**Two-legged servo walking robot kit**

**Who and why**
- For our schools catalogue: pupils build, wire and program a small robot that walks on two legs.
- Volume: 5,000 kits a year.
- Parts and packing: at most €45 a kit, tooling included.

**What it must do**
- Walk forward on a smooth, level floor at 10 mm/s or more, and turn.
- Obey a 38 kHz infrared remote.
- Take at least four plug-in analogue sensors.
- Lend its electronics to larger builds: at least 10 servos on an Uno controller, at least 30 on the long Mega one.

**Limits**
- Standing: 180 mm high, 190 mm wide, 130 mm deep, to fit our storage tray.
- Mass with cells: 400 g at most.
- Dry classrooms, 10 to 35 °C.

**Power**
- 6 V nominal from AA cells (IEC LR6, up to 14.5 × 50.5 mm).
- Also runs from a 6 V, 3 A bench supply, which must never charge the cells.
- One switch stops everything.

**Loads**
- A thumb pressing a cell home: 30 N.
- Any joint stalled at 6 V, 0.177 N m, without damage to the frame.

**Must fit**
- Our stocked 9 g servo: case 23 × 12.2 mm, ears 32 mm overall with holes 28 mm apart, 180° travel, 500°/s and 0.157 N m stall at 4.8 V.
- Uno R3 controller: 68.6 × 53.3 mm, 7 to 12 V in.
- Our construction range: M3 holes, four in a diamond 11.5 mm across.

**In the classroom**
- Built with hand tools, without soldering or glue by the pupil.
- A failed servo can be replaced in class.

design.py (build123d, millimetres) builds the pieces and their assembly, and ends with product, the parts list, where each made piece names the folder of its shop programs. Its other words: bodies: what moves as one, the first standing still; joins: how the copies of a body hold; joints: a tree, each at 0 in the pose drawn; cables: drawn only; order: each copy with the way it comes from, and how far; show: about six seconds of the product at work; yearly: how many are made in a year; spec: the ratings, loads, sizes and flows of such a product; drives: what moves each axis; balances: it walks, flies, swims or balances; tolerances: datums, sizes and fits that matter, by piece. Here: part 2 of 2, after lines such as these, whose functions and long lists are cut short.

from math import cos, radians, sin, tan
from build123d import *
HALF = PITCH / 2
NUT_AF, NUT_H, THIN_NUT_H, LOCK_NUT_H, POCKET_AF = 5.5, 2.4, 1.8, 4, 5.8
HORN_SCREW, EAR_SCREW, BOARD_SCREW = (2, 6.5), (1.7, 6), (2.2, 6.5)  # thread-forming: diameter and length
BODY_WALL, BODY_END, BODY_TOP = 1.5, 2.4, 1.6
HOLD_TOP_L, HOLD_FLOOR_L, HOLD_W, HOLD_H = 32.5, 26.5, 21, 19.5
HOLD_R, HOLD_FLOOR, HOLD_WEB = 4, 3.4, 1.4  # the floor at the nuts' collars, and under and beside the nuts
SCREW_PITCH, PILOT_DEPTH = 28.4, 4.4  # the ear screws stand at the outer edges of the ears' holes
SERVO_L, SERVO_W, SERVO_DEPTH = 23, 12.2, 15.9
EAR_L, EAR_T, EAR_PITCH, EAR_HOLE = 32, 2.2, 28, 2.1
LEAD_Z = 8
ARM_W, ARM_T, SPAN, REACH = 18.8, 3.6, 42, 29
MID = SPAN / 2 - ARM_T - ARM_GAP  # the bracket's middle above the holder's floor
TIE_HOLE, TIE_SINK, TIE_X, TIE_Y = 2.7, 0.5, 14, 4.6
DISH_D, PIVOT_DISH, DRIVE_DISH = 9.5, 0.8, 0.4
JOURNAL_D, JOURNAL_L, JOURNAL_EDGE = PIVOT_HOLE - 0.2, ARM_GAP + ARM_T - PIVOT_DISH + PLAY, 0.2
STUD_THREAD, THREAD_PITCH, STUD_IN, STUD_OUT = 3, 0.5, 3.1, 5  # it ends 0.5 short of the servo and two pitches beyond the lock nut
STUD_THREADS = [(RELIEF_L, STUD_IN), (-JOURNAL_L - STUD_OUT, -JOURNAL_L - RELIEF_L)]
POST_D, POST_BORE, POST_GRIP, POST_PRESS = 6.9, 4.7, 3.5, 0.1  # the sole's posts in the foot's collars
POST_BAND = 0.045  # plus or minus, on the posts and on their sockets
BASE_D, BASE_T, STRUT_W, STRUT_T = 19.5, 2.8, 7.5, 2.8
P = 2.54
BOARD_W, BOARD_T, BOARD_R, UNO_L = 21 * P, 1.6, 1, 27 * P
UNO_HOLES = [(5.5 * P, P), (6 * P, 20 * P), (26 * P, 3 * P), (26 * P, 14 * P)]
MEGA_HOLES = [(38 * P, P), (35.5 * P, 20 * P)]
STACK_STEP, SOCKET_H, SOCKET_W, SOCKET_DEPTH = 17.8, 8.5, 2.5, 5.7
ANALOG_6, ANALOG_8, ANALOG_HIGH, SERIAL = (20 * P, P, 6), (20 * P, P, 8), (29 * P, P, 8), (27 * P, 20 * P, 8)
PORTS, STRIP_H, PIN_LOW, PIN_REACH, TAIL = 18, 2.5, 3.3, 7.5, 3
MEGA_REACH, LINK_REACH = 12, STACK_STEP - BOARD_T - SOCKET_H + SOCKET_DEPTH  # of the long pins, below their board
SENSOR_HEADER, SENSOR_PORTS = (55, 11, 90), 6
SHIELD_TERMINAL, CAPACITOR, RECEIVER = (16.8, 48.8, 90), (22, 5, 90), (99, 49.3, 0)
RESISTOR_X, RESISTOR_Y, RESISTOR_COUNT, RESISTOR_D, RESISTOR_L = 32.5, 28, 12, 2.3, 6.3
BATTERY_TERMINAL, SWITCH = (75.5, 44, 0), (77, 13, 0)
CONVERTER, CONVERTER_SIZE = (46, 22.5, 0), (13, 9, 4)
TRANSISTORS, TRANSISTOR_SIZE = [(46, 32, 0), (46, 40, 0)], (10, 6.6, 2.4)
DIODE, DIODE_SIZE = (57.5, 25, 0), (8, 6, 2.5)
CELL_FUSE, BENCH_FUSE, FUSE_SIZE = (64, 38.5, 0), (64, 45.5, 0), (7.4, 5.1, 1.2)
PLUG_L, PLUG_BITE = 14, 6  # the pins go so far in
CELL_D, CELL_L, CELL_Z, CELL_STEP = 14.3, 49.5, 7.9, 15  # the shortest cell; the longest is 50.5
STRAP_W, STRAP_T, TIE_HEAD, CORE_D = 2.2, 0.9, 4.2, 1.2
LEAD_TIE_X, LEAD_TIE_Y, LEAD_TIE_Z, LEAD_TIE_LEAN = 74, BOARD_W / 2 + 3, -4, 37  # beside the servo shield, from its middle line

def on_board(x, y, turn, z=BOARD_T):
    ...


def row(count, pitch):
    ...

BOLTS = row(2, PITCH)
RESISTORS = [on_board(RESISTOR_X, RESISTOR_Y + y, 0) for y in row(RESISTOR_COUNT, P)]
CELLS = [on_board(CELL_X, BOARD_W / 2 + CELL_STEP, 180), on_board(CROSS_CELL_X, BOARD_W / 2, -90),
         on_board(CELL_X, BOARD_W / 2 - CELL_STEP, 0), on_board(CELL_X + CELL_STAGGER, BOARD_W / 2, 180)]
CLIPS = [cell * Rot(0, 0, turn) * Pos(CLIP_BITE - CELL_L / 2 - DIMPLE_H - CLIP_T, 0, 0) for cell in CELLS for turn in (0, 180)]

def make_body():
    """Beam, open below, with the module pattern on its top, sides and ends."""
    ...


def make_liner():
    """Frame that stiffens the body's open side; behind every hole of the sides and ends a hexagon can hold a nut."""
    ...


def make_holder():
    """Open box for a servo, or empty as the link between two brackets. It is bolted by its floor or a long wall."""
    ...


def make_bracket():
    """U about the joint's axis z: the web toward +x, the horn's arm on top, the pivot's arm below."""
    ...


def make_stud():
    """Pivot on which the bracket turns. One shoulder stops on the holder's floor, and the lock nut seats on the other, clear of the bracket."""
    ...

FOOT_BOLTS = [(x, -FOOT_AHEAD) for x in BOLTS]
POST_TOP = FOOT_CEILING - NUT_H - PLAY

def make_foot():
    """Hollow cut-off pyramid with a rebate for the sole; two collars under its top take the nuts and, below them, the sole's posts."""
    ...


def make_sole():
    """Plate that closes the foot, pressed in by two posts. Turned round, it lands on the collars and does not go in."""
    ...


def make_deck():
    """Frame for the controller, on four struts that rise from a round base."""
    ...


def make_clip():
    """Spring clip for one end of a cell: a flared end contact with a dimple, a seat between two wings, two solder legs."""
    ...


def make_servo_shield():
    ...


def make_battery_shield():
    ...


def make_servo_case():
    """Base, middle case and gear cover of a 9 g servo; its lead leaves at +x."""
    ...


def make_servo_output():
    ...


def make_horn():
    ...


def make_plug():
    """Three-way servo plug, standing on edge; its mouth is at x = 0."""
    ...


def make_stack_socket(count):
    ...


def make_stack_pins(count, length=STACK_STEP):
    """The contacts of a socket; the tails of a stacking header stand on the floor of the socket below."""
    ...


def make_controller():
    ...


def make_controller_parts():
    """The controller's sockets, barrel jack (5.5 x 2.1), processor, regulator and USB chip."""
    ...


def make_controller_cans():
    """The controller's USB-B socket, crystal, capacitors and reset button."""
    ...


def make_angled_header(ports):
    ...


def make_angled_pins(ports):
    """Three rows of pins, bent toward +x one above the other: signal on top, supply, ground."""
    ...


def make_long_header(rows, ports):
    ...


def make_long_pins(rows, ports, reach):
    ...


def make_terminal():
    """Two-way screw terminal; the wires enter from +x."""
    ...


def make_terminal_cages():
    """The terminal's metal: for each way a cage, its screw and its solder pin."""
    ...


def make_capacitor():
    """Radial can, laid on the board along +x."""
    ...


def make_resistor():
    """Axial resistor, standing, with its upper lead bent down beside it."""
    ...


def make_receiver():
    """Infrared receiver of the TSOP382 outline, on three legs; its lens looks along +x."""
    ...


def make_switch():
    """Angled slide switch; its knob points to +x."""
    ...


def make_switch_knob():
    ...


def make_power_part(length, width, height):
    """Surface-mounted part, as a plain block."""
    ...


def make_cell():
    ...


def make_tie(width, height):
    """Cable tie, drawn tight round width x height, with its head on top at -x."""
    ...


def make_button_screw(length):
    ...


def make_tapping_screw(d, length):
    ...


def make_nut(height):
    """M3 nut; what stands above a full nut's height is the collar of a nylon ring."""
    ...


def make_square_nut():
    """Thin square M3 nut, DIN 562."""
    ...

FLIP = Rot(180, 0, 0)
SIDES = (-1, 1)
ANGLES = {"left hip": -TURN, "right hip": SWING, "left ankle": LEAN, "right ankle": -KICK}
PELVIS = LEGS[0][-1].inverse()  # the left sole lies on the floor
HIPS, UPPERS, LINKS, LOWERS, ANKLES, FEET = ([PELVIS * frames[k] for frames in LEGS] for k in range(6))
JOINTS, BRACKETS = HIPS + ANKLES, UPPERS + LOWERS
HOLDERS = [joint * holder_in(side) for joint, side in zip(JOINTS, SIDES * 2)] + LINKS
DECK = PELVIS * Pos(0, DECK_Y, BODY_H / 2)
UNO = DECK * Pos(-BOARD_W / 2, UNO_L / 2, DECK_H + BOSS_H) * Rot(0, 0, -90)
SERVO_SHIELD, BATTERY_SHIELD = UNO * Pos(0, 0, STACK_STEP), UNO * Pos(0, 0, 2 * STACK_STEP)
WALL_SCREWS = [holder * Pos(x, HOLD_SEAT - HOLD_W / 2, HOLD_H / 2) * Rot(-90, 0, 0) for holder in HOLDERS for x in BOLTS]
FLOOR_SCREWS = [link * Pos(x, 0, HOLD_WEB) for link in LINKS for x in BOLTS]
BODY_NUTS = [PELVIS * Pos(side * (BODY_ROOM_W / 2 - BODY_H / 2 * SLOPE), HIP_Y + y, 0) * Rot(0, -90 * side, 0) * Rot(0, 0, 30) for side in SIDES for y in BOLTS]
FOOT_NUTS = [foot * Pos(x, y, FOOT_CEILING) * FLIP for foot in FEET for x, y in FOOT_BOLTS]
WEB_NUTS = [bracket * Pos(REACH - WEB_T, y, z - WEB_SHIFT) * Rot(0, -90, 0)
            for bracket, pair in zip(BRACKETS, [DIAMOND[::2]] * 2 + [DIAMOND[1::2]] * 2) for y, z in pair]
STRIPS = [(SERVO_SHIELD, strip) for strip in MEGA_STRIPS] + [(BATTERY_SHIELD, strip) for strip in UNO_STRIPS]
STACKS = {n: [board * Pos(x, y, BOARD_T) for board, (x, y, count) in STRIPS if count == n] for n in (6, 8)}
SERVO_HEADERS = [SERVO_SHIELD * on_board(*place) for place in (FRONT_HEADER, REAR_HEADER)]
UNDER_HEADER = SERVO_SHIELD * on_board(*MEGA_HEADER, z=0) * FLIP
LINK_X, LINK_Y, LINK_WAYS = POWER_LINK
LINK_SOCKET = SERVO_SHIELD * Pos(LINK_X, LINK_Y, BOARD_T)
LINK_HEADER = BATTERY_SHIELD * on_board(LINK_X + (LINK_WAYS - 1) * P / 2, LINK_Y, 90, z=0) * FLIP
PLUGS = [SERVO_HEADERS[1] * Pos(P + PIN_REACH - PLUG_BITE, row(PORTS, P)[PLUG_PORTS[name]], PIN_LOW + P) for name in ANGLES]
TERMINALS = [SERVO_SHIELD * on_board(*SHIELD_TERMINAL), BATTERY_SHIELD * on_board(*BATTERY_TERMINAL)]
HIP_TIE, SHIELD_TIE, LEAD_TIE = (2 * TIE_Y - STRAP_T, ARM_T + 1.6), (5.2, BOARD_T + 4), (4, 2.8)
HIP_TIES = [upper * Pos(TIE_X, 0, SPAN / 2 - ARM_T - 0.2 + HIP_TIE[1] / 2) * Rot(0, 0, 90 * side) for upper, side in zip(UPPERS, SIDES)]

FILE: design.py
LEAD_TIES = [SERVO_SHIELD * Pos(LEAD_TIE_X, BOARD_W / 2 + side * LEAD_TIE_Y, LEAD_TIE_Z) * Rot(0, LEAD_TIE_LEAN, 0) * Rot(0, 0, -90 * side) * Rot(90, 0, 0) * Rot(0, 90, 0) for side in SIDES]
SHIELD_TIES = [SERVO_SHIELD * Pos(x, y + side * (SHIELD_TIE[0] + STRAP_T) / 2, SHIELD_TIE[1] / 2) * Rot(0, 0, -90 * side) for (x, y), side in zip(MEGA_HOLES, SIDES)]

if __name__ == "__main__":
    holder, bracket, foot, sole, clip = make_holder(), make_bracket(), make_foot(), make_sole(), make_clip()
    case, output, horn, plug, cell = make_servo_case(), make_servo_output(), make_horn(), make_plug(), make_cell()
    screw, deck_screw = make_button_screw(6), make_button_screw(8)
    nut, thin_nut, lock_nut = make_nut(NUT_H), make_square_nut(), make_nut(LOCK_NUT_H)
    horn_screw, ear_screw, board_screw = (make_tapping_screw(*size) for size in (HORN_SCREW, EAR_SCREW, BOARD_SCREW))
    stud, resistor, transistor = make_stud(), make_resistor(), make_power_part(*TRANSISTOR_SIZE)
    hip_tie, shield_tie, lead_tie = make_tie(*HIP_TIE), make_tie(*SHIELD_TIE), make_tie(*LEAD_TIE)
    sockets, contacts = ({n: make(n) for n in STACKS} for make in (make_stack_socket, make_stack_pins))
    header, header_pins, terminal, cages = make_angled_header(PORTS), make_angled_pins(PORTS), make_terminal(), make_terminal_cages()
    assembly = Compound(children=[
        PELVIS * make_body(),  # Body-1
        PELVIS * make_liner(),  # Liner-1
        DECK * make_deck(),  # Deck-1
        *[place * holder for place in HOLDERS],  # Holder
        *[place * bracket for place in BRACKETS],  # Bracket
        *[place * foot for place in FEET],  # Foot
        *[place * sole for place in FEET],  # Sole
        *[joint * case for joint in JOINTS],  # Servo case
        *[place * Pos(0, 0, -MID) * output for place in BRACKETS],  # Servo output
        *[place * Pos(0, 0, -MID) * horn for place in BRACKETS],  # Horn
        *[place * Pos(0, 0, SPAN / 2 - DRIVE_DISH) * horn_screw for place in BRACKETS],  # Horn screw
        *[joint * Pos(x - HALF, 0, HOLD_H + EAR_T) * ear_screw for joint in JOINTS for x in row(2, SCREW_PITCH)],  # Ear screw
        *[joint * Pos(0, 0, HOLD_WEB) * thin_nut for joint in JOINTS],  # Pivot nut
        *[joint * stud for joint in JOINTS],  # Pivot stud
        *[joint * Pos(0, 0, -JOURNAL_L) * FLIP * lock_nut for joint in JOINTS],  # Lock nut
        *[place * screw for place in WALL_SCREWS + FLOOR_SCREWS],  # Frame screw
        *[place * nut for place in BODY_NUTS + FOOT_NUTS + WEB_NUTS],  # Frame nut
        *[DECK * Pos(x, 0, BASE_T) * deck_screw for x in BOLTS],  # Deck screw
        *[DECK * Pos(x, 0, -BODY_TOP) * FLIP * nut for x in BOLTS],  # Deck nut
        UNO * make_controller(),  # Controller-1
        UNO * Pos(0, 0, BOARD_T) * make_controller_parts(),  # Controller sockets-1
        UNO * Pos(0, 0, BOARD_T) * make_controller_cans(),  # Controller cans-1
        *[UNO * Pos(x, y, BOARD_T) * board_screw for x, y in UNO_HOLES],  # Board screw
        SERVO_SHIELD * make_servo_shield(),  # Servo shield-1
        BATTERY_SHIELD * make_battery_shield(),  # Battery shield-1
        *[place * sockets[6] for place in STACKS[6]],  # Six-way socket
        *[place * contacts[6] for place in STACKS[6]],  # Six-way contacts
        *[place * sockets[8] for place in STACKS[8]],  # Eight-way socket
        *[place * contacts[8] for place in STACKS[8]],  # Eight-way contacts
        *[place * header for place in SERVO_HEADERS],  # Servo header
        *[place * header_pins for place in SERVO_HEADERS],  # Servo pins
        SERVO_SHIELD * on_board(*SENSOR_HEADER) * make_angled_header(SENSOR_PORTS),  # Sensor header-1
        SERVO_SHIELD * on_board(*SENSOR_HEADER) * make_angled_pins(SENSOR_PORTS),  # Sensor pins-1
        UNDER_HEADER * make_long_header(2, PORTS),  # Mega header-1
        UNDER_HEADER * make_long_pins(2, PORTS, MEGA_REACH),  # Mega pins-1
        LINK_SOCKET * make_stack_socket(LINK_WAYS),  # Link socket-1
        LINK_SOCKET * make_stack_pins(LINK_WAYS, SOCKET_H - SOCKET_DEPTH + TAIL),  # Link contacts-1
        LINK_HEADER * make_long_header(1, LINK_WAYS),  # Link header-1
        LINK_HEADER * make_long_pins(1, LINK_WAYS, LINK_REACH),  # Link pins-1
        *[SERVO_SHIELD * place * resistor for place in RESISTORS],  # Port resistor
        SERVO_SHIELD * on_board(*RECEIVER) * make_receiver(),  # Infrared receiver-1
        TERMINALS[0] * terminal,  # Supply terminal-1
        TERMINALS[0] * cages,  # Supply cages-1
        TERMINALS[1] * terminal,  # Battery terminal-1
        TERMINALS[1] * cages,  # Battery cages-1
        SERVO_SHIELD * on_board(*CAPACITOR) * make_capacitor(),  # Capacitor-1
        BATTERY_SHIELD * on_board(*SWITCH) * make_switch(),  # Power switch-1
        BATTERY_SHIELD * on_board(*SWITCH) * make_switch_knob(),  # Switch knob-1
        BATTERY_SHIELD * on_board(*CONVERTER, z=0) * FLIP * make_power_part(*CONVERTER_SIZE),  # Converter-1
        *[BATTERY_SHIELD * on_board(*place, z=0) * FLIP * transistor for place in TRANSISTORS],  # Transistor
        BATTERY_SHIELD * on_board(*DIODE, z=0) * FLIP * make_power_part(*DIODE_SIZE),  # Diode-1
        BATTERY_SHIELD * on_board(*CELL_FUSE, z=0) * FLIP * make_power_part(*FUSE_SIZE),  # Cell fuse-1
        BATTERY_SHIELD * on_board(*BENCH_FUSE, z=0) * FLIP * make_power_part(*FUSE_SIZE),  # Bench fuse-1
        *[BATTERY_SHIELD * place * clip for place in CLIPS],  # Cell clip
        *[BATTERY_SHIELD * place * Pos(-CELL_L / 2, 0, CELL_Z) * Rot(0, 90, 0) * cell for place in CELLS],  # Cell
        *[place * plug for place in PLUGS],  # Servo plug
        *[place * hip_tie for place in HIP_TIES],  # Hip tie
        *[place * shield_tie for place in SHIELD_TIES],  # Shield tie
        *[place * lead_tie for place in LEAD_TIES],  # Lead tie
    ])


def at(frame, *point):
    return [round(v, 3) for v in (frame * Pos(*point)).position]


def way(frame, *vector):
    return [round(v, 5) for v in (frame * Pos(*vector)).position - frame.position]


def copies(piece, *numbers):
    return [f"{piece}-{n}" for n in numbers]


GREEN, GREY, BLACK, MASK = "#3db52b plastic", "#403d4a plastic", "black plastic", "#1c4466 plastic"
SERVO = "9 g micro servo 4.8 to 6 V, 180 degrees, with lead and plug"
CONTROLLER = "Uno R3 controller board, 7 to 12 V in, 5 V 16 MHz"
pieces = {
    "Body": {"folder": "body", "material": "ABS", "finish": GREY},
    "Liner": {"folder": "liner", "material": "ABS", "finish": GREEN},
    "Deck": {"folder": "deck", "material": "ABS", "finish": GREEN},
    "Holder": {"folder": "holder", "material": "ABS", "finish": GREEN},
    "Bracket": {"folder": "bracket", "material": "ABS", "finish": GREY},
    "Foot": {"folder": "foot", "material": "ABS", "finish": GREEN},
    "Sole": {"folder": "sole", "material": "ABS", "finish": GREEN},
    "Pivot stud": {"folder": "pivot_stud", "material": "cold-heading steel C10C", "finish": "zinc steel",
                   "threads": [{"male": True, "d": STUD_THREAD, "pitch": THREAD_PITCH, "from": [0, 0, low], "to": [0, 0, high]} for low, high in STUD_THREADS]},
    "Cell clip": {"folder": "cell_clip", "material": "spring steel", "finish": "nickel", "flexible": True},
    "Servo shield": {"folder": "servo_shield", "material": "FR4", "finish": MASK},
    "Battery shield": {"folder": "battery_shield", "material": "FR4", "finish": MASK},
    "Servo case": {"bought": SERVO, "finish": BLACK, "material": "ABS", "grams": 8.2},
    "Servo output": {"bought": SERVO, "finish": "white plastic", "material": "acetal (POM)", "grams": 0.5},
    "Horn": {"bought": "single-arm servo horn, 4.8 mm spline of 20 teeth", "finish": BLACK, "material": "PA6", "grams": 0.2},
    "Servo plug": {"bought": "three-way servo plug, 2.54 mm, 3 A", "finish": BLACK, "material": "PA6", "grams": 0.3},
    "Horn screw": {"bought": "TAPPING %gx%g" % HORN_SCREW, "finish": "blackened steel"},
    "Ear screw": {"bought": "TAPPING %gx%g" % EAR_SCREW},
    "Board screw": {"bought": "TAPPING %gx%g" % BOARD_SCREW},
    # The M3 screws are ordered with a nylon locking patch
    "Frame screw": {"bought": "ISO7380 M3x6", "finish": "zinc steel"},
    "Deck screw": {"bought": "ISO7380 M3x8", "finish": "zinc steel"},
    "Frame nut": {"bought": "ISO4032 M3"},
    "Deck nut": {"bought": "ISO4032 M3"},
    "Pivot nut": {"bought": "thin square nut DIN 562 M3", "finish": "zinc steel", "material": "mild steel S235",
                  "threads": [{"male": False, "d": STUD_THREAD, "pitch": THREAD_PITCH, "from": [0, 0, 0], "to": [0, 0, THIN_NUT_H]}]},
    "Lock nut": {"bought": "ISO10511 M3"},
    "Controller": {"bought": CONTROLLER, "finish": MASK, "material": "FR4", "grams": 12},
    "Controller sockets": {"bought": CONTROLLER, "finish": BLACK, "material": "PBT-GF30", "grams": 8},
    "Controller cans": {"bought": CONTROLLER, "finish": "nickel", "material": "steel DC01", "grams": 5},
    "Servo header": {"bought": "angled pin header 3 x 18, 2.54 mm, 3 A", "finish": BLACK, "material": "PBT-GF30", "grams": 1},
    "Servo pins": {"bought": "angled pin header 3 x 18, 2.54 mm, 3 A", "finish": "tin", "material": "brass C260", "grams": 3.4},
    "Sensor header": {"bought": "angled pin header 3 x 6, 2.54 mm, 3 A", "finish": BLACK, "material": "PBT-GF30", "grams": 0.35},
    "Sensor pins": {"bought": "angled pin header 3 x 6, 2.54 mm, 3 A", "finish": "brass", "material": "brass C260", "grams": 1.1},
    "Link socket": {"bought": "socket strip 1 x 6, 2.54 mm, 3 A", "finish": BLACK, "material": "PBT-GF30", "grams": 0.4},
    "Link contacts": {"bought": "socket strip 1 x 6, 2.54 mm, 3 A", "finish": "brass", "material": "phosphor bronze", "grams": 0.15},
    "Link header": {"bought": "long pin header 1 x 6, 2.54 mm, 3 A", "finish": BLACK, "material": "PBT-GF30", "grams": 0.12},
    "Link pins": {"bought": "long pin header 1 x 6, 2.54 mm, 3 A", "finish": "brass", "material": "brass C260", "grams": 0.35},
    "Port resistor": {"bought": "metal film resistor 220 ohm 0.25 W", "finish": "#2a56c8 paint", "material": "glass", "grams": 0.12},
    "Infrared receiver": {"bought": "infrared receiver TSOP38238, 38 kHz, 5 V", "finish": BLACK, "material": "PC", "grams": 0.25},
    "Mega header": {"bought": "long pin header 2 x 18, 2.54 mm, 3 A", "finish": BLACK, "material": "PBT-GF30", "grams": 0.7},
    "Mega pins": {"bought": "long pin header 2 x 18, 2.54 mm, 3 A", "finish": "tin", "material": "brass C260", "grams": 1.9},
    "Supply terminal": {"bought": "blue screw terminal, 2 ways, 5 mm, 10 A", "finish": "#2f6fd0 plastic", "material": "PA6", "grams": 0.5},
    "Supply cages": {"bought": "blue screw terminal, 2 ways, 5 mm, 10 A", "finish": "nickel", "material": "brass C260", "grams": 1.2},
    "Battery terminal": {"bought": "black screw terminal, 2 ways, 5 mm, 10 A", "finish": "#2c2a38 plastic", "material": "PA6", "grams": 0.5},
    "Battery cages": {"bought": "black screw terminal, 2 ways, 5 mm, 10 A", "finish": "nickel", "material": "brass C260", "grams": 1.2},
    "Capacitor": {"bought": "electrolytic capacitor 3300 uF 16 V, 12.5 x 25", "finish": BLACK, "material": "aluminium 1050-H14", "grams": 4.5},
    "Power switch": {"bought": "angled slide switch, 1 pole, 30 V 0.5 A", "finish": "nickel", "material": "steel DC01", "grams": 0.6},
    "Switch knob": {"bought": "angled slide switch, 1 pole, 30 V 0.5 A", "finish": BLACK, "material": "PA6", "grams": 0.1},
    "Converter": {"bought": "step-up converter module, 4 to 7 V in, 12 V 0.15 A out, surface-mounted", "finish": MASK, "material": "FR4", "grams": 0.7},
    "Transistor": {"bought": "P-channel logic-level MOSFET 30 V, TO-252", "finish": BLACK, "material": "FR4", "grams": 0.35},
    "Diode": {"bought": "Schottky diode 40 V 5 A, surface-mounted", "finish": BLACK, "material": "FR4", "grams": 0.25},
    "Cell fuse": {"bought": "resettable fuse, holds 1.5 A, trips at 3 A, surface-mounted", "finish": BLACK, "material": "FR4", "grams": 0.15},
    "Bench fuse": {"bought": "resettable fuse, holds 3 A, 15 V, surface-mounted", "finish": BLACK, "material": "FR4", "grams": 0.15},
    "Cell": {"bought": "CELL AA", "finish": "#1b1b1d paint", "grams": 23},
    "Hip tie": {"bought": "cable tie 2.2 x 75, for the hip", "finish": BLACK, "material": "PA6", "grams": 0.1},
    "Shield tie": {"bought": "cable tie 2.2 x 75, for the shield", "finish": BLACK, "material": "PA6", "grams": 0.1},
    "Lead tie": {"bought": "cable tie 2.2 x 75, for the leads", "finish": BLACK, "material": "PA6", "grams": 0.1},
}
WAYS = {6: "Six-way", 8: "Eight-way"}
for count, word in WAYS.items():
    name = f"stacking header 1 x {count}, 2.54 mm, 15 mm tails, 3 A"
    pieces[f"{word} socket"] = {"bought": name, "finish": BLACK, "material": "PBT-GF30", "grams": 0.07 * count}
    pieces[f"{word} contacts"] = {"bought": name, "finish": "brass", "material": "phosphor bronze", "grams": 0.05 * count}

bodies = {"pelvis": ["Body-1"]}
for k, side in enumerate(("left", "right")):
    hip, ankle = k + 1, k + 3
    bodies[f"{side} leg"] = [f"Holder-{k + 5}", f"Hip tie-{hip}", *copies("Frame screw", 9 + 2 * k, 10 + 2 * k, 13 + 2 * k, 14 + 2 * k),
                             *copies("Frame nut", 9 + 2 * k, 10 + 2 * k, 13 + 2 * k, 14 + 2 * k),
                             *[f"{piece}-{n}" for piece in ("Bracket", "Servo output", "Horn", "Horn screw") for n in (hip, ankle)]]
    bodies[f"{side} foot"] = [f"Foot-{k + 1}", f"Sole-{k + 1}", *[f"{piece}-{n}" for piece in ("Frame screw", "Frame nut", "Ear screw") for n in (5 + 2 * k, 6 + 2 * k)],
                              *[f"{piece}-{ankle}" for piece in ("Holder", "Servo case", "Pivot nut", "Pivot stud", "Lock nut")]]


def put(names, frame, *direction, travel=20):
    return {"put": names, "from": way(frame, *direction), "travel": travel}


def pair(piece, n):
    return copies(piece, 2 * n - 1, 2 * n)


def bolt_holder(n):
    """The screws drop into the pocket and go out through the wall; the key comes through the wall opposite."""
    holder = HOLDERS[n - 1]
    return [{"put": pair("Frame screw", n), "path": [way(holder, 0, 7, 0), way(holder, 0, 0, 16)]}]


def fit_servo(n):
    """The lead is drawn through the window and the servo swung in after it. A servo tester runs the shaft to mid-travel before the horn goes on
    square; the program's trim takes up the 9 degrees at most that the spline leaves."""
    joint = JOINTS[n - 1]
    swing = {"at": at(joint, 22, 0, 13.5), "axis": way(joint, 0, 1, 0), "angle": 25}
    return [put([f"Pivot nut-{n}"], joint, 0, 0, 1), {"put": [f"Servo case-{n}", f"Servo output-{n}"], "turn": swing, "path": [way(joint, 0, 0, 20)]},
            put(pair("Ear screw", n), joint, 0, 0, 1), put([f"Horn-{n}"], joint, 0, 0, 1)]


def close_joint(n):
    joint = JOINTS[n - 1]
    return [put([f"Pivot stud-{n}"], joint, 0, 0, -1), put([f"Lock nut-{n}"], joint, 0, 0, -1, travel=8), put([f"Horn screw-{n}"], joint, 0, 0, 1, travel=10)]


order = [{"put": ["Body-1"]}, put(pair("Deck nut", 1), DECK, 0, 0, -1, travel=25), put(["Liner-1"], PELVIS, 0, 0, -1, travel=25)]
for n, side in enumerate(SIDES, 1):
    order += [{"put": pair("Frame nut", n), "path": [way(PELVIS, -side * 8, 0, 0), way(PELVIS, 0, 0, -20)]},
              put([f"Holder-{n}"], PELVIS, side, 0, 0), *bolt_holder(n), *fit_servo(n)]
for k, side in enumerate(("left", "right")):
    hip, ankle, link = k + 1, k + 3, k + 5
    foot_steps = [{"put": [f"Foot-{hip}"]}, put(pair("Frame nut", ankle), FEET[k], 0, 0, -1), put([f"Holder-{ankle}"], FEET[k], 0, 0, 1),
                  *bolt_holder(ankle), put([f"Sole-{hip}"], FEET[k], 0, 0, -1), *fit_servo(ankle)]
    leg_steps = [{"put": [f"Holder-{link}"]}]
    for n, nuts, screws in ((ankle, k + 7, bolt_holder(link)), (hip, k + 5, [put(pair("Frame screw", k + 7), LINKS[k], 0, 0, 1, travel=25)])):
        bracket = BRACKETS[n - 1]
        leg_steps += [put([f"Bracket-{n}"], bracket, -1, 0, 0), put(pair("Frame nut", nuts), bracket, -1, 0, 0, travel=42), *screws]
    leg_steps += [put([f"@{side} foot"], LOWERS[k], -1, 0, 0, travel=40), *close_joint(ankle)]
    order += [{"group": f"{side} foot", "steps": foot_steps}, {"group": f"{side} leg", "steps": leg_steps},
              put([f"@{side} leg"], UPPERS[k], 1, 0, 0, travel=40), *close_joint(hip)]
order += [put(["Deck-1"], DECK, 0, 0, 1), put(pair("Deck screw", 1), DECK, 0, 0, 1, travel=35),
          put(["Controller-1", "Controller sockets-1", "Controller cans-1"], DECK, 0, 0, 1), put(copies("Board screw", 1, 2, 3, 4), DECK, 0, 0, 1)]

# What is soldered into each shield, as (housing, metal) of each bought unit
STACKED = {strip: f"{WAYS[strip[1][2]]} %s-{[s for s in STRIPS if s[1][2] == strip[1][2]].index(strip) + 1}" for strip in STRIPS}
SOLDERED = {board: [(name % "socket", name % "contacts") for (frame, _), name in STACKED.items() if frame == place]
            for board, place in (("Servo shield-1", SERVO_SHIELD), ("Battery shield-1", BATTERY_SHIELD))}
SOLDERED["Servo shield-1"] += [("Servo header-1", "Servo pins-1"), ("Servo header-2", "Servo pins-2"), ("Mega header-1", "Mega pins-1"),
                               ("Sensor header-1", "Sensor pins-1"), ("Link socket-1", "Link contacts-1"), ("Supply terminal-1", "Supply cages-1"),
                               ("Capacitor-1",), ("Infrared receiver-1",), *[(f"Port resistor-{n + 1}",) for n in range(RESISTOR_COUNT)]]
POWER_PARTS = ["Converter-1", *copies("Transistor", 1, 2), "Diode-1", "Cell fuse-1", "Bench fuse-1"]
SOLDERED["Battery shield-1"] += [*[(part,) for part in POWER_PARTS], ("Link header-1", "Link pins-1"), ("Battery terminal-1", "Battery cages-1"), ("Switch knob-1", "Power switch-1"),
                                 *[(f"Cell clip-{n + 1}",) for n in range(len(CLIPS))]]
for board, units in SOLDERED.items():
    steps = [put(list(unit), DECK, 0, 0, -1 if unit[0] in ("Mega header-1", "Link header-1", *POWER_PARTS) else 1) for unit in units]
    if board == "Battery shield-1":  # the cells are pressed home with the shield in the hand
        steps += [put(copies("Cell", 1, 2, 3, 4), DECK, 0, 0, 1)]
    order += [{"group": board[:-2], "steps": [{"put": [board]}, *steps]}, put([f"@{board[:-2]}"], DECK, 0, 0, 1)]
    if board == "Servo shield-1":
        order += [*[put(pair("Servo plug", n), UNO, 1, 0, 0, travel=30) for n in (1, 2)],
                  *[{"put": pair(tie, 1), "in_place": "tied"} for tie in ("Hip tie", "Shield tie", "Lead tie")]]

joins = [["Liner-1", "Body-1", "glue"]]  # ABS cement
joins += [[f"Sole-{n}", f"Foot-{n}", "press"] for n in (1, 2)]
NUT_HOSTS = ["Liner-1", "Liner-1", *copies("Foot", 1, 2), *copies("Bracket", 1, 2, 3, 4)]  # of each pair of frame nuts
joins += [[nut, host, "press"] for n, host in enumerate(NUT_HOSTS, 1) for nut in pair("Frame nut", n)]
joins += [[nut, "Body-1", "press"] for nut in pair("Deck nut", 1)]
joins += [[unit[-1], board, "solder"] for board, units in SOLDERED.items() for unit in units]
for (_, strip), name in STACKED.items():
    below = [other % "socket" for (frame, s), other in STACKED.items() if frame == SERVO_SHIELD and s[:2] == strip[:2] and other != name]
    if strip not in (ANALOG_HIGH, SERIAL):
        joins += [[name % "contacts", below[0] if below else "Controller sockets-1", "press"]]
joins += [[f"Cell-{n}", clip, "snap"] for n in (1, 2, 3, 4) for clip in pair("Cell clip", n)]
joins += [["Mega pins-1", "Mega header-1", "press"], ["Link pins-1", "Link header-1", "press"], ["Link pins-1", "Link socket-1", "press"]]
joins += [[f"Servo plug-{n}", "Servo pins-2", "press"] for n in (1, 2, 3, 4)]
joins += [[f"{tie}-{n}", host, "tie"] for n in (1, 2) for tie, host in (("Hip tie", f"Bracket-{n}"), ("Shield tie", "Servo shield-1"))]


def lead(k, is_ankle):
    """A servo's flat lead as (body, frame, point, direction, way of its width), from the servo to its plug."""
    side, name = SIDES[k], ("left", "right")[k]
    leg_body, hip, upper, link = f"{name} leg", HIPS[k], UPPERS[k], LINKS[k]
    lane = -1 if is_ankle else 1  # the two leads lie side by side in the ties
    end, arm, edge = SERVO_L / 2 - HALF, SPAN / 2 + CORE_D / 2 + 0.1, BOARD_W / 2 + side * LEAD_TIE_Y
    if is_ankle:
        run = [(f"{name} foot", ANKLES[k], (x, 0, LEAD_Z), (1, 0, 0), (0, -side, 0)) for x in (end, end + 3.5)]
        run += [(leg_body, LOWERS[k], (21, side * 16, -3), (1, 0, 0.1), (0, 0, -1)),
                (leg_body, link, (0, -4, HOLD_H + (6, 10)[k]), (0, 1, -0.15), (-side, 0, 0))]
        # Slack for the ankle's whole inward range lies in a loop in the link holder
        run += [(leg_body, link, point, heading, width) for point, heading, width in (
            ((side * 3, 1.5, HOLD_H), (side * 0.4, 0.2, -0.9), (-side * 0.4, 0.9, 0)), ((side * 9.5, -1, 11), (0, -0.3, -1), (0, 1, 0)),
            ((side * 4.5, -3.5, 5.5), (-side, 0, 0), (0, 0.85, 0.5)), ((0, 1.5, 6.5), (0, 1, 0.1), (0, 0, 1)), ((0, HOLD_W / 2 - 1, 7), (0, 1, -0.1), (0, 0, 1)))]
        run += [(leg_body, upper, (REACH - 2, -side * 1.9, SPAN / 2 - 3), (-1, 0, 1), (0, -side, 0))]
    else:
        run = [("pelvis", hip, (x, 0, LEAD_Z), (1, 0, 0), (0, -side, 0)) for x in (end, end + 3.5)]
        if k:
            run += [("pelvis", hip, (end + 12, -5, LEAD_Z + 2), (0.3, -1, 0.3), (-1, -0.3, 0)),
                    (leg_body, upper, (22, 15, 8), (0.5, -0.2, 1), (0, -1, 0)),
                    (leg_body, upper, (25, 9, 21), (-0.3, -0.7, 0.6), (-0.5, -0.4, -0.75))]
        else:
            run += [(leg_body, upper, (15, -16, -8), (1, 0, 0.35), (0.3, 0.9, -0.3)),
                    (leg_body, upper, (30, -13, 12), (0.1, 0.4, 0.9), (0, 0.9, -0.4))]
    run += [(leg_body, upper, (x, lane * side * 1.9, arm), (-1, 0, 0), (0, -side, 0)) for x in (TIE_X + 2, TIE_X - 2)]
    # Slack for the hip's forward swing lies in a bow beside the controller
    bow_x, bow_z, bow_lean = ((53, -16, 0.2), (50, -16, 0.1))[k]
    tie_x, tie_y = MEGA_HOLES[k]
    run += [("pelvis", SERVO_SHIELD, (bow_x - lane * 0.8, edge + side * 0.3, bow_z), (bow_lean, 0, 1), (0, side, 0)),
            ("pelvis", SERVO_SHIELD, (LEAD_TIE_X, edge + side * lane * 0.65, LEAD_TIE_Z), (0.6, 0, 0.8), (-0.8, 0, 0.6)),
            ("pelvis", SERVO_SHIELD, (tie_x, tie_y + side * (3.9 + lane * 0.65), BOARD_T + 2), (1, 0, 0), (0, 0, 1)),
            ("pelvis", SERVO_SHIELD, (tie_x + (7, 5.5)[k] + lane * 0.65, tie_y - side * 3.5, BOARD_T + 5), (0, -side, 0.15), (0, 0, 1))]
    if k and not is_ankle:  # the spare length lies in a loop
        run += [("pelvis", SERVO_SHIELD, (88, 31, BOARD_T + 14), (-0.3, -1, 0), (0, 0, 1)),
                ("pelvis", SERVO_SHIELD, (93, 22, BOARD_T + 11), (1, 0, -0.5), (0.45, 0, 0.9)),
                ("pelvis", SERVO_SHIELD, (98, 28, BOARD_T + 6), (0, 1, -0.1), (0, 0, 1))]
    return run + [("pelvis", PLUGS[k + 2 * is_ankle], (x, 0, 0), (-1, 0, 0), (0, 0, P / CORE_D)) for x in (PLUG_L, PLUG_BITE)]


# Rails. Cells, 4.8 to 6 V: clips, a resettable fuse between the third and the fourth cell, the change-over transistor.
# Outside supply, 6 V 3 A, at either screw terminal: its own fuse and a diode; while it is there the change-over transistor is
# off, so the cells are never charged. Both then pass the transistor that the slide switch works, which so stops everything.
# Servo rail: two pins of the power link down to the servo shield and the middle pin of every servo port (4 servos, about 1 A
# together in the gait, 0.7 A each at stall); the brown cores return by the ground plane and two more pins of the link.
# VIN, 12 V 0.15 A: step-up converter on the battery shield, from the servo rail to the controller, which makes 5 V for itself,
# the infrared receiver and the sensor ports, and drives the sounder from D13.
# Signals: left ankle D12, left hip D11, right hip D5, right ankle D4, each through its port resistor and the orange core of its
# lead; each servo reads its own potentiometer and drives its own motor.
cables = [{"d": CORE_D, "finish": colour, "through": [[body, at(frame, *(Vector(point) + Vector(width) * core * CORE_D)), way(frame, *Vector(heading).normalized())]
                                                      for body, frame, point, heading, width in lead(k, is_ankle)]}
          for k in (0, 1) for is_ankle in (False, True) for core, colour in ((-1, "#5a2a14 plastic"), (0, "#d0301c plastic"), (1, "#f08a1c plastic"))]


def pose(left_ankle, left_hip, right_hip, right_ankle, seconds=0.6):
    angles = {"left ankle": left_ankle, "left hip": left_hip, "right hip": right_hip, "right ankle": right_ankle}
    return {"move": {name: angle - ANGLES[name] for name, angle in angles.items()}, "seconds": seconds}


# The gait is a shuffle: one foot tilts far inward and the other a little outward, then the hips swing.
# A cycle goes 33 mm and asks 0.09 N m of an ankle at most, 0.04 as root mean square
TILT_IN, TILT_OUT, STRIDE = 40, 6, 35
GAIT = [pose(-TILT_IN, swing, swing, -TILT_OUT) for swing in (-STRIDE, STRIDE)] + [pose(TILT_OUT, swing, swing, TILT_IN) for swing in (STRIDE, -STRIDE)]
# From straight, as much of the servo's 90 each way as the links leave free
HIP_FORTH, HIP_BACK, ANKLE_IN, ANKLE_OUT = 78, 82, 68, 90
TRAVEL = [(-HIP_FORTH, HIP_BACK), (-HIP_BACK, HIP_FORTH), (-ANKLE_IN, ANKLE_OUT), (-ANKLE_OUT, ANKLE_IN)]
STALL = 0.177  # N m, of a servo at 6 V
PEAK, RATED, SPEED = 0.157, 0.052, 500  # at the 4.8 V of used cells: stall, a third of it for good, degrees a second
LINKED = [("pelvis", "left leg"), ("pelvis", "right leg"), ("left leg", "left foot"), ("right leg", "right foot")]
product = {
    "name": "Two-legged servo walking robot kit",
    "yearly": 5000,
    "pieces": pieces,
    "bodies": bodies,
    "joins": joins,
    "joints": [{"name": name, "type": "hinge", "on": on, "moves": moves, "at": at(joint, 0, 0, MID), "axis": way(joint, 0, 0, 1), "range": [end - angle for end in ends]}
               for (name, angle), joint, (on, moves), ends in zip(ANGLES.items(), JOINTS, LINKED, TRAVEL)],
    "drives": [{"joint": name, "by": [f"Servo case-{n}", f"Servo output-{n}"], "rated": RATED, "peak": PEAK, "speed": SPEED} for n, name in enumerate(ANGLES, 1)],
    "balances": True,
    "cables": cables,
    "order": order,
    "tolerances": {piece: {"features": [{"at": at(Pos(x, y), 0, diameter / 2, POST_TOP - POST_GRIP / 2), "size": [-POST_BAND, POST_BAND]} for x, y in FOOT_BOLTS]}
                   for piece, diameter in (("Sole", POST_D), ("Foot", POST_D - POST_PRESS))},
    "show": [pose(0, -STRIDE, -STRIDE, 0, 1), *GAIT, *GAIT, pose(0, 0, 0, 0)],
    "spec": {"grams": 310, "volts": 6,
             # A thumb that presses a cell home, and each servo at stall
             "loads": [{"on": "Cell-2", "newtons": 30, "way": way(DECK, 0, 0, -1)}, *[{"joint": name, "newton_metres": STALL} for name in ANGLES]]},
}
